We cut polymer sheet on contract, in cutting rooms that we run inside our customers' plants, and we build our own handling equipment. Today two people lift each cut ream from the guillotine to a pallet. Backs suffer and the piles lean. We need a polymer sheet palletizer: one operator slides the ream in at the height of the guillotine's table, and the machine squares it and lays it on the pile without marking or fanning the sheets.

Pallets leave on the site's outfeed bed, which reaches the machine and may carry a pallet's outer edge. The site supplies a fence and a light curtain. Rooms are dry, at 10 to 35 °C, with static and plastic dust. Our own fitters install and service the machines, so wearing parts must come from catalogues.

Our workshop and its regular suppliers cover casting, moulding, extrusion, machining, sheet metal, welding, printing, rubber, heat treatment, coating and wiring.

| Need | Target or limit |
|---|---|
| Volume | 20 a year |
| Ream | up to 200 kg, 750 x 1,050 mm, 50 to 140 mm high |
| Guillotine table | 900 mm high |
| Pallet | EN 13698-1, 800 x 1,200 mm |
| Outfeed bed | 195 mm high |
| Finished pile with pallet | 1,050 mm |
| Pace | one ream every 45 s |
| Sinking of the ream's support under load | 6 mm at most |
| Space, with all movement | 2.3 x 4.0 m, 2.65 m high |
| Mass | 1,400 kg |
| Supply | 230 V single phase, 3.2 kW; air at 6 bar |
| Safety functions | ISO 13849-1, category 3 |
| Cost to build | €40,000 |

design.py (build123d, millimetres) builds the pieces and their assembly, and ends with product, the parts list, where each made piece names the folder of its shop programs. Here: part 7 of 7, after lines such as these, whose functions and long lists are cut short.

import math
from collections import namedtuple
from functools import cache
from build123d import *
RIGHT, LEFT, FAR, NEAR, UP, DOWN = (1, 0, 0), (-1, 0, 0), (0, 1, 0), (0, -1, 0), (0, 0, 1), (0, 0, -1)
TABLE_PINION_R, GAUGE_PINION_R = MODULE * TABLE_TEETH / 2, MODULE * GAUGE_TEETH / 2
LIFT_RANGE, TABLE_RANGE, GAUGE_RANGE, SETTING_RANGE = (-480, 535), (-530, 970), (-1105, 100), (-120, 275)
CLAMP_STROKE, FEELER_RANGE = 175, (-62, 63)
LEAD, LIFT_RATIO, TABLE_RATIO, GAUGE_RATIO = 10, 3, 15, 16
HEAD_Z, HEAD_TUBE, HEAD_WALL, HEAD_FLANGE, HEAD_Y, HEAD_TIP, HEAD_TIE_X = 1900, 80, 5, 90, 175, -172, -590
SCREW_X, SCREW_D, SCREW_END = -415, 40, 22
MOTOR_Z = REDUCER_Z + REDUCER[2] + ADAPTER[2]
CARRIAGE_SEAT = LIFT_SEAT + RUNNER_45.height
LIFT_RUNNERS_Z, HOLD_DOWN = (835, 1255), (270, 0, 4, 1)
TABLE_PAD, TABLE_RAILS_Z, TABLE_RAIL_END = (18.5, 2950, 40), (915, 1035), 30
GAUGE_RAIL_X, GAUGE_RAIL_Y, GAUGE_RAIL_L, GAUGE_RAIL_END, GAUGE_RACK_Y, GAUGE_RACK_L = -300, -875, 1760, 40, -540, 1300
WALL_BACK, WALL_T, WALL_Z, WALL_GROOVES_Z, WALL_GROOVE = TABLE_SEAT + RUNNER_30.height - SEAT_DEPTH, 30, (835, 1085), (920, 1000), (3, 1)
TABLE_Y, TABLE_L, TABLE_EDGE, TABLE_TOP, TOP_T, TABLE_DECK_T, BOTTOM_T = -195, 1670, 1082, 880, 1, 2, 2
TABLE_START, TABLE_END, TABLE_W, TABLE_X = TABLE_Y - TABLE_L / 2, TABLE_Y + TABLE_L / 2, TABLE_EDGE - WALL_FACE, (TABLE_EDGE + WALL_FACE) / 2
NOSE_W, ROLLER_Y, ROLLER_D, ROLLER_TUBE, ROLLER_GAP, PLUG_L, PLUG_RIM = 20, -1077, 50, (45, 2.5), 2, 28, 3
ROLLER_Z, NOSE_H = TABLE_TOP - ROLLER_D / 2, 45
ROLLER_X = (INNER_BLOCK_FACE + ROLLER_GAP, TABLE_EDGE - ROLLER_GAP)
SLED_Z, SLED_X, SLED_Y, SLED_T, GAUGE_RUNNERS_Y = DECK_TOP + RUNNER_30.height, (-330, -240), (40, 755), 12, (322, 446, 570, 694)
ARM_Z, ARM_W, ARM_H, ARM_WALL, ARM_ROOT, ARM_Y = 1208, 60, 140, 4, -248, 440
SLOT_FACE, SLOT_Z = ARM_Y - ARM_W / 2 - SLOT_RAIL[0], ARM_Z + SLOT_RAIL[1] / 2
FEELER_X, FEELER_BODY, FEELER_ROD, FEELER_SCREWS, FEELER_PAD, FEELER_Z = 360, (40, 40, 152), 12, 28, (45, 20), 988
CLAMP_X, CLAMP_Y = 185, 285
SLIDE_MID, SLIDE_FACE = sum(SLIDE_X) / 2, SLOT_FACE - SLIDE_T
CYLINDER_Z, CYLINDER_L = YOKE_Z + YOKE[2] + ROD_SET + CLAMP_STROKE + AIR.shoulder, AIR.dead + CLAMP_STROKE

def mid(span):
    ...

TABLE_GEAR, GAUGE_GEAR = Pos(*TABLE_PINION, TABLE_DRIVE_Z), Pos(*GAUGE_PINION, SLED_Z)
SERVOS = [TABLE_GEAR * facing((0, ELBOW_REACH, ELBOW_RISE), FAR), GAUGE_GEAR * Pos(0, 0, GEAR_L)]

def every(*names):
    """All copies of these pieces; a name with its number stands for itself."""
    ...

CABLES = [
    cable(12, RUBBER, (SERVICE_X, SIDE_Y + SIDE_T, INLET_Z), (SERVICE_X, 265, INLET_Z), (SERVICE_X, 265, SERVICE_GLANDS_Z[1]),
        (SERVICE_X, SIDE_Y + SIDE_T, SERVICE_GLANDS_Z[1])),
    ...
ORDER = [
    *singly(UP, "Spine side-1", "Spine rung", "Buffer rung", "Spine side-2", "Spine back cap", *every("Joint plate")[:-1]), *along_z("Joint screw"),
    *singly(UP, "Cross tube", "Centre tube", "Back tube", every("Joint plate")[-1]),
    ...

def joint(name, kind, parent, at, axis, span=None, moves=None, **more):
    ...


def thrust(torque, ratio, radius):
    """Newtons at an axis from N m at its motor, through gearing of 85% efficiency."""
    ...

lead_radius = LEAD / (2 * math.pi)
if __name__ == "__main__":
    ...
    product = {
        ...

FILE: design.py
        "joints": [
            joint("lift", "slide", "ground", (CARRIAGE_SEAT, 0, mid(LIFT_RUNNERS_Z)), UP, LIFT_RANGE),
            joint("table", "slide", "lift", (WALL_BACK, TABLE_Y, mid(TABLE_RAILS_Z)), FAR, TABLE_RANGE),
            joint("gauge", "slide", "lift", (GAUGE_RAIL_X, GAUGE_RUNNERS_Y[1], SLED_Z), FAR, GAUGE_RANGE),
            joint("setting", "slide", "gauge", (SLIDE_MID, SLOT_FACE, SLOT_Z), RIGHT, SETTING_RANGE, "clamp head", holds_by=["Lock screw-1", "Slot rail-1"]),
            joint("clamp", "slide", "clamp head", (CLAMP_X, CLAMP_Y, CYLINDER_Z), UP, (0, CLAMP_STROKE), "clamp foot"),
            joint("feeler", "slide", "gauge", (FEELER_X, ARM_Y, ARM_Z), UP, FEELER_RANGE),
            joint("roller", "hinge", "table", (mid(ROLLER_X), ROLLER_Y, ROLLER_Z), RIGHT),  # an idler: the ream turns it
            joint("lift screw", "hinge", "ground", (SCREW_X, 0, HEAD_Z), UP),
            joint("lift rotor", "hinge", "ground", (SCREW_X, 0, MOTOR_Z), UP),
            joint("table pinion", "hinge", "table", TABLE_GEAR.position, UP),
            joint("table rotor", "hinge", "table", SERVOS[0].position, FAR),
            joint("gauge pinion", "hinge", "gauge", GAUGE_GEAR.position, UP),
            joint("gauge rotor", "hinge", "gauge", SERVOS[1].position, UP),
        ],
        "stops": [  # table and gauge end at the controller's limits, their run-off short of their buffers
            {"joint": "lift", "at": LIFT_RANGE[0], "between": ["Main beam-1", "Lift buffer-1"]},
            {"joint": "lift", "at": LIFT_RANGE[1], "between": ["Carriage-1", "Head pad-1"]},
            *[{"joint": "setting", "at": end, "between": ["Slide plate-1", stop]} for end, stop in zip(SETTING_RANGE, every("Setting stop"))],
        ],
        "couples": [
            {"follows": "lift screw", "drive": "lift", "ratio": -360 / LEAD, "between": ["Ball screw-1", "Ball nut-1"], "unit": True},
            {"follows": "table pinion", "drive": "table", "ratio": 1 / math.radians(TABLE_PINION_R), "between": ["Table pinion-1", "Table rack-1"]},
            {"follows": "gauge pinion", "drive": "gauge", "ratio": -1 / math.radians(GAUGE_PINION_R), "between": ["Gauge pinion-1", "Gauge rack-1"]},
            *[{"follows": f"{axis.lower()} rotor", "drive": output, "ratio": ratio, "between": [f"{axis} reducer input-1", f"{axis} reducer output-1"], "unit": True}
              for axis, output, ratio in (("Lift", "lift screw", LIFT_RATIO), ("Table", "table pinion", TABLE_RATIO), ("Gauge", "gauge pinion", GAUGE_RATIO))],
        ],
        # With the payload, friction and 1 m/s2 the lift asks 9.2 kN, the table 0.66 kN and the gauge 0.37 kN. Peaks are the amplifiers' torque limits.
        # The loaded lift turns its motor back with 4.0 N m, against a brake of 16. A cylinder's rated force is its pull, its peak its push.
        "drives": [
            {"joint": "lift", "by": ["Lift motor-1", "Lift motor rotor-1"], "rated": thrust(9.55, LIFT_RATIO, lead_radius),
                "peak": thrust(2 * 9.55, LIFT_RATIO, lead_radius), "speed": 111, "brake": True},
            {"joint": "table", "by": ["Table motor-1", "Table motor rotor-1"], "rated": thrust(1.27, TABLE_RATIO, TABLE_PINION_R),
                "peak": thrust(2.5 * 1.27, TABLE_RATIO, TABLE_PINION_R), "speed": 418},
            {"joint": "gauge", "by": ["Gauge motor-1", "Gauge motor rotor-1"], "rated": thrust(1.27, GAUGE_RATIO, GAUGE_PINION_R),
                "peak": thrust(2.5 * 1.27, GAUGE_RATIO, GAUGE_PINION_R), "speed": 300},
            {"joint": "clamp", "by": ["Clamp cylinder-1", "Clamp piston-1"], "rated": 633, "peak": 754, "speed": 200},
            {"joint": "feeler", "by": ["Feeler cylinder-1", "Feeler piston-1"], "rated": 226, "peak": 295, "speed": 200},
        ],
        "tools": [{"on": "Table top-1", "at": [TABLE_X, TABLE_Y, TABLE_TOP], "payload_kg": 200}],
        "carries": [{"on": ["Table top-1"], "newtons": 1962}],
        "cables": CABLES,
        "order": ORDER,
        # An EN 13698-1 pallet stands on the base's near bay, against the spine, with its inner runner under the tray's lip, so that it cannot tip.
        "show": [
            {"move": {"clamp": CLAMP_STROKE, "feeler": FEELER_RANGE[1]}, "seconds": 0.9},  # a ream floats in against wall and gauge
            {"move": {"lift": 300, "gauge": GAUGE_RANGE[0] + 400}, "seconds": 2.8},  # the gauge plate floats it to the nose
            {"move": {"clamp": 90, "feeler": -10}, "seconds": 0.5},  # it is measured and clamped
            {"move": {"table": -400, "gauge": GAUGE_RANGE[0]}, "seconds": 1.4},  # table and gauge carry it over the pile together
            {"move": {"lift": 250, "clamp": CLAMP_STROKE, "feeler": FEELER_RANGE[1]}, "seconds": 0.5},
            {"move": {"table": 650}, "seconds": 2.6},  # the table withdraws, and the gauge plate strips the ream off over the roller
            {"move": {"lift": 0, "table": 0, "gauge": 0}, "seconds": 3.7},
            {"move": {"clamp": 0, "feeler": 0}, "seconds": 0.9},
        ],
        "spec": {"grams": 1_170_000, "volts": 230, "watts": 3200},
    }
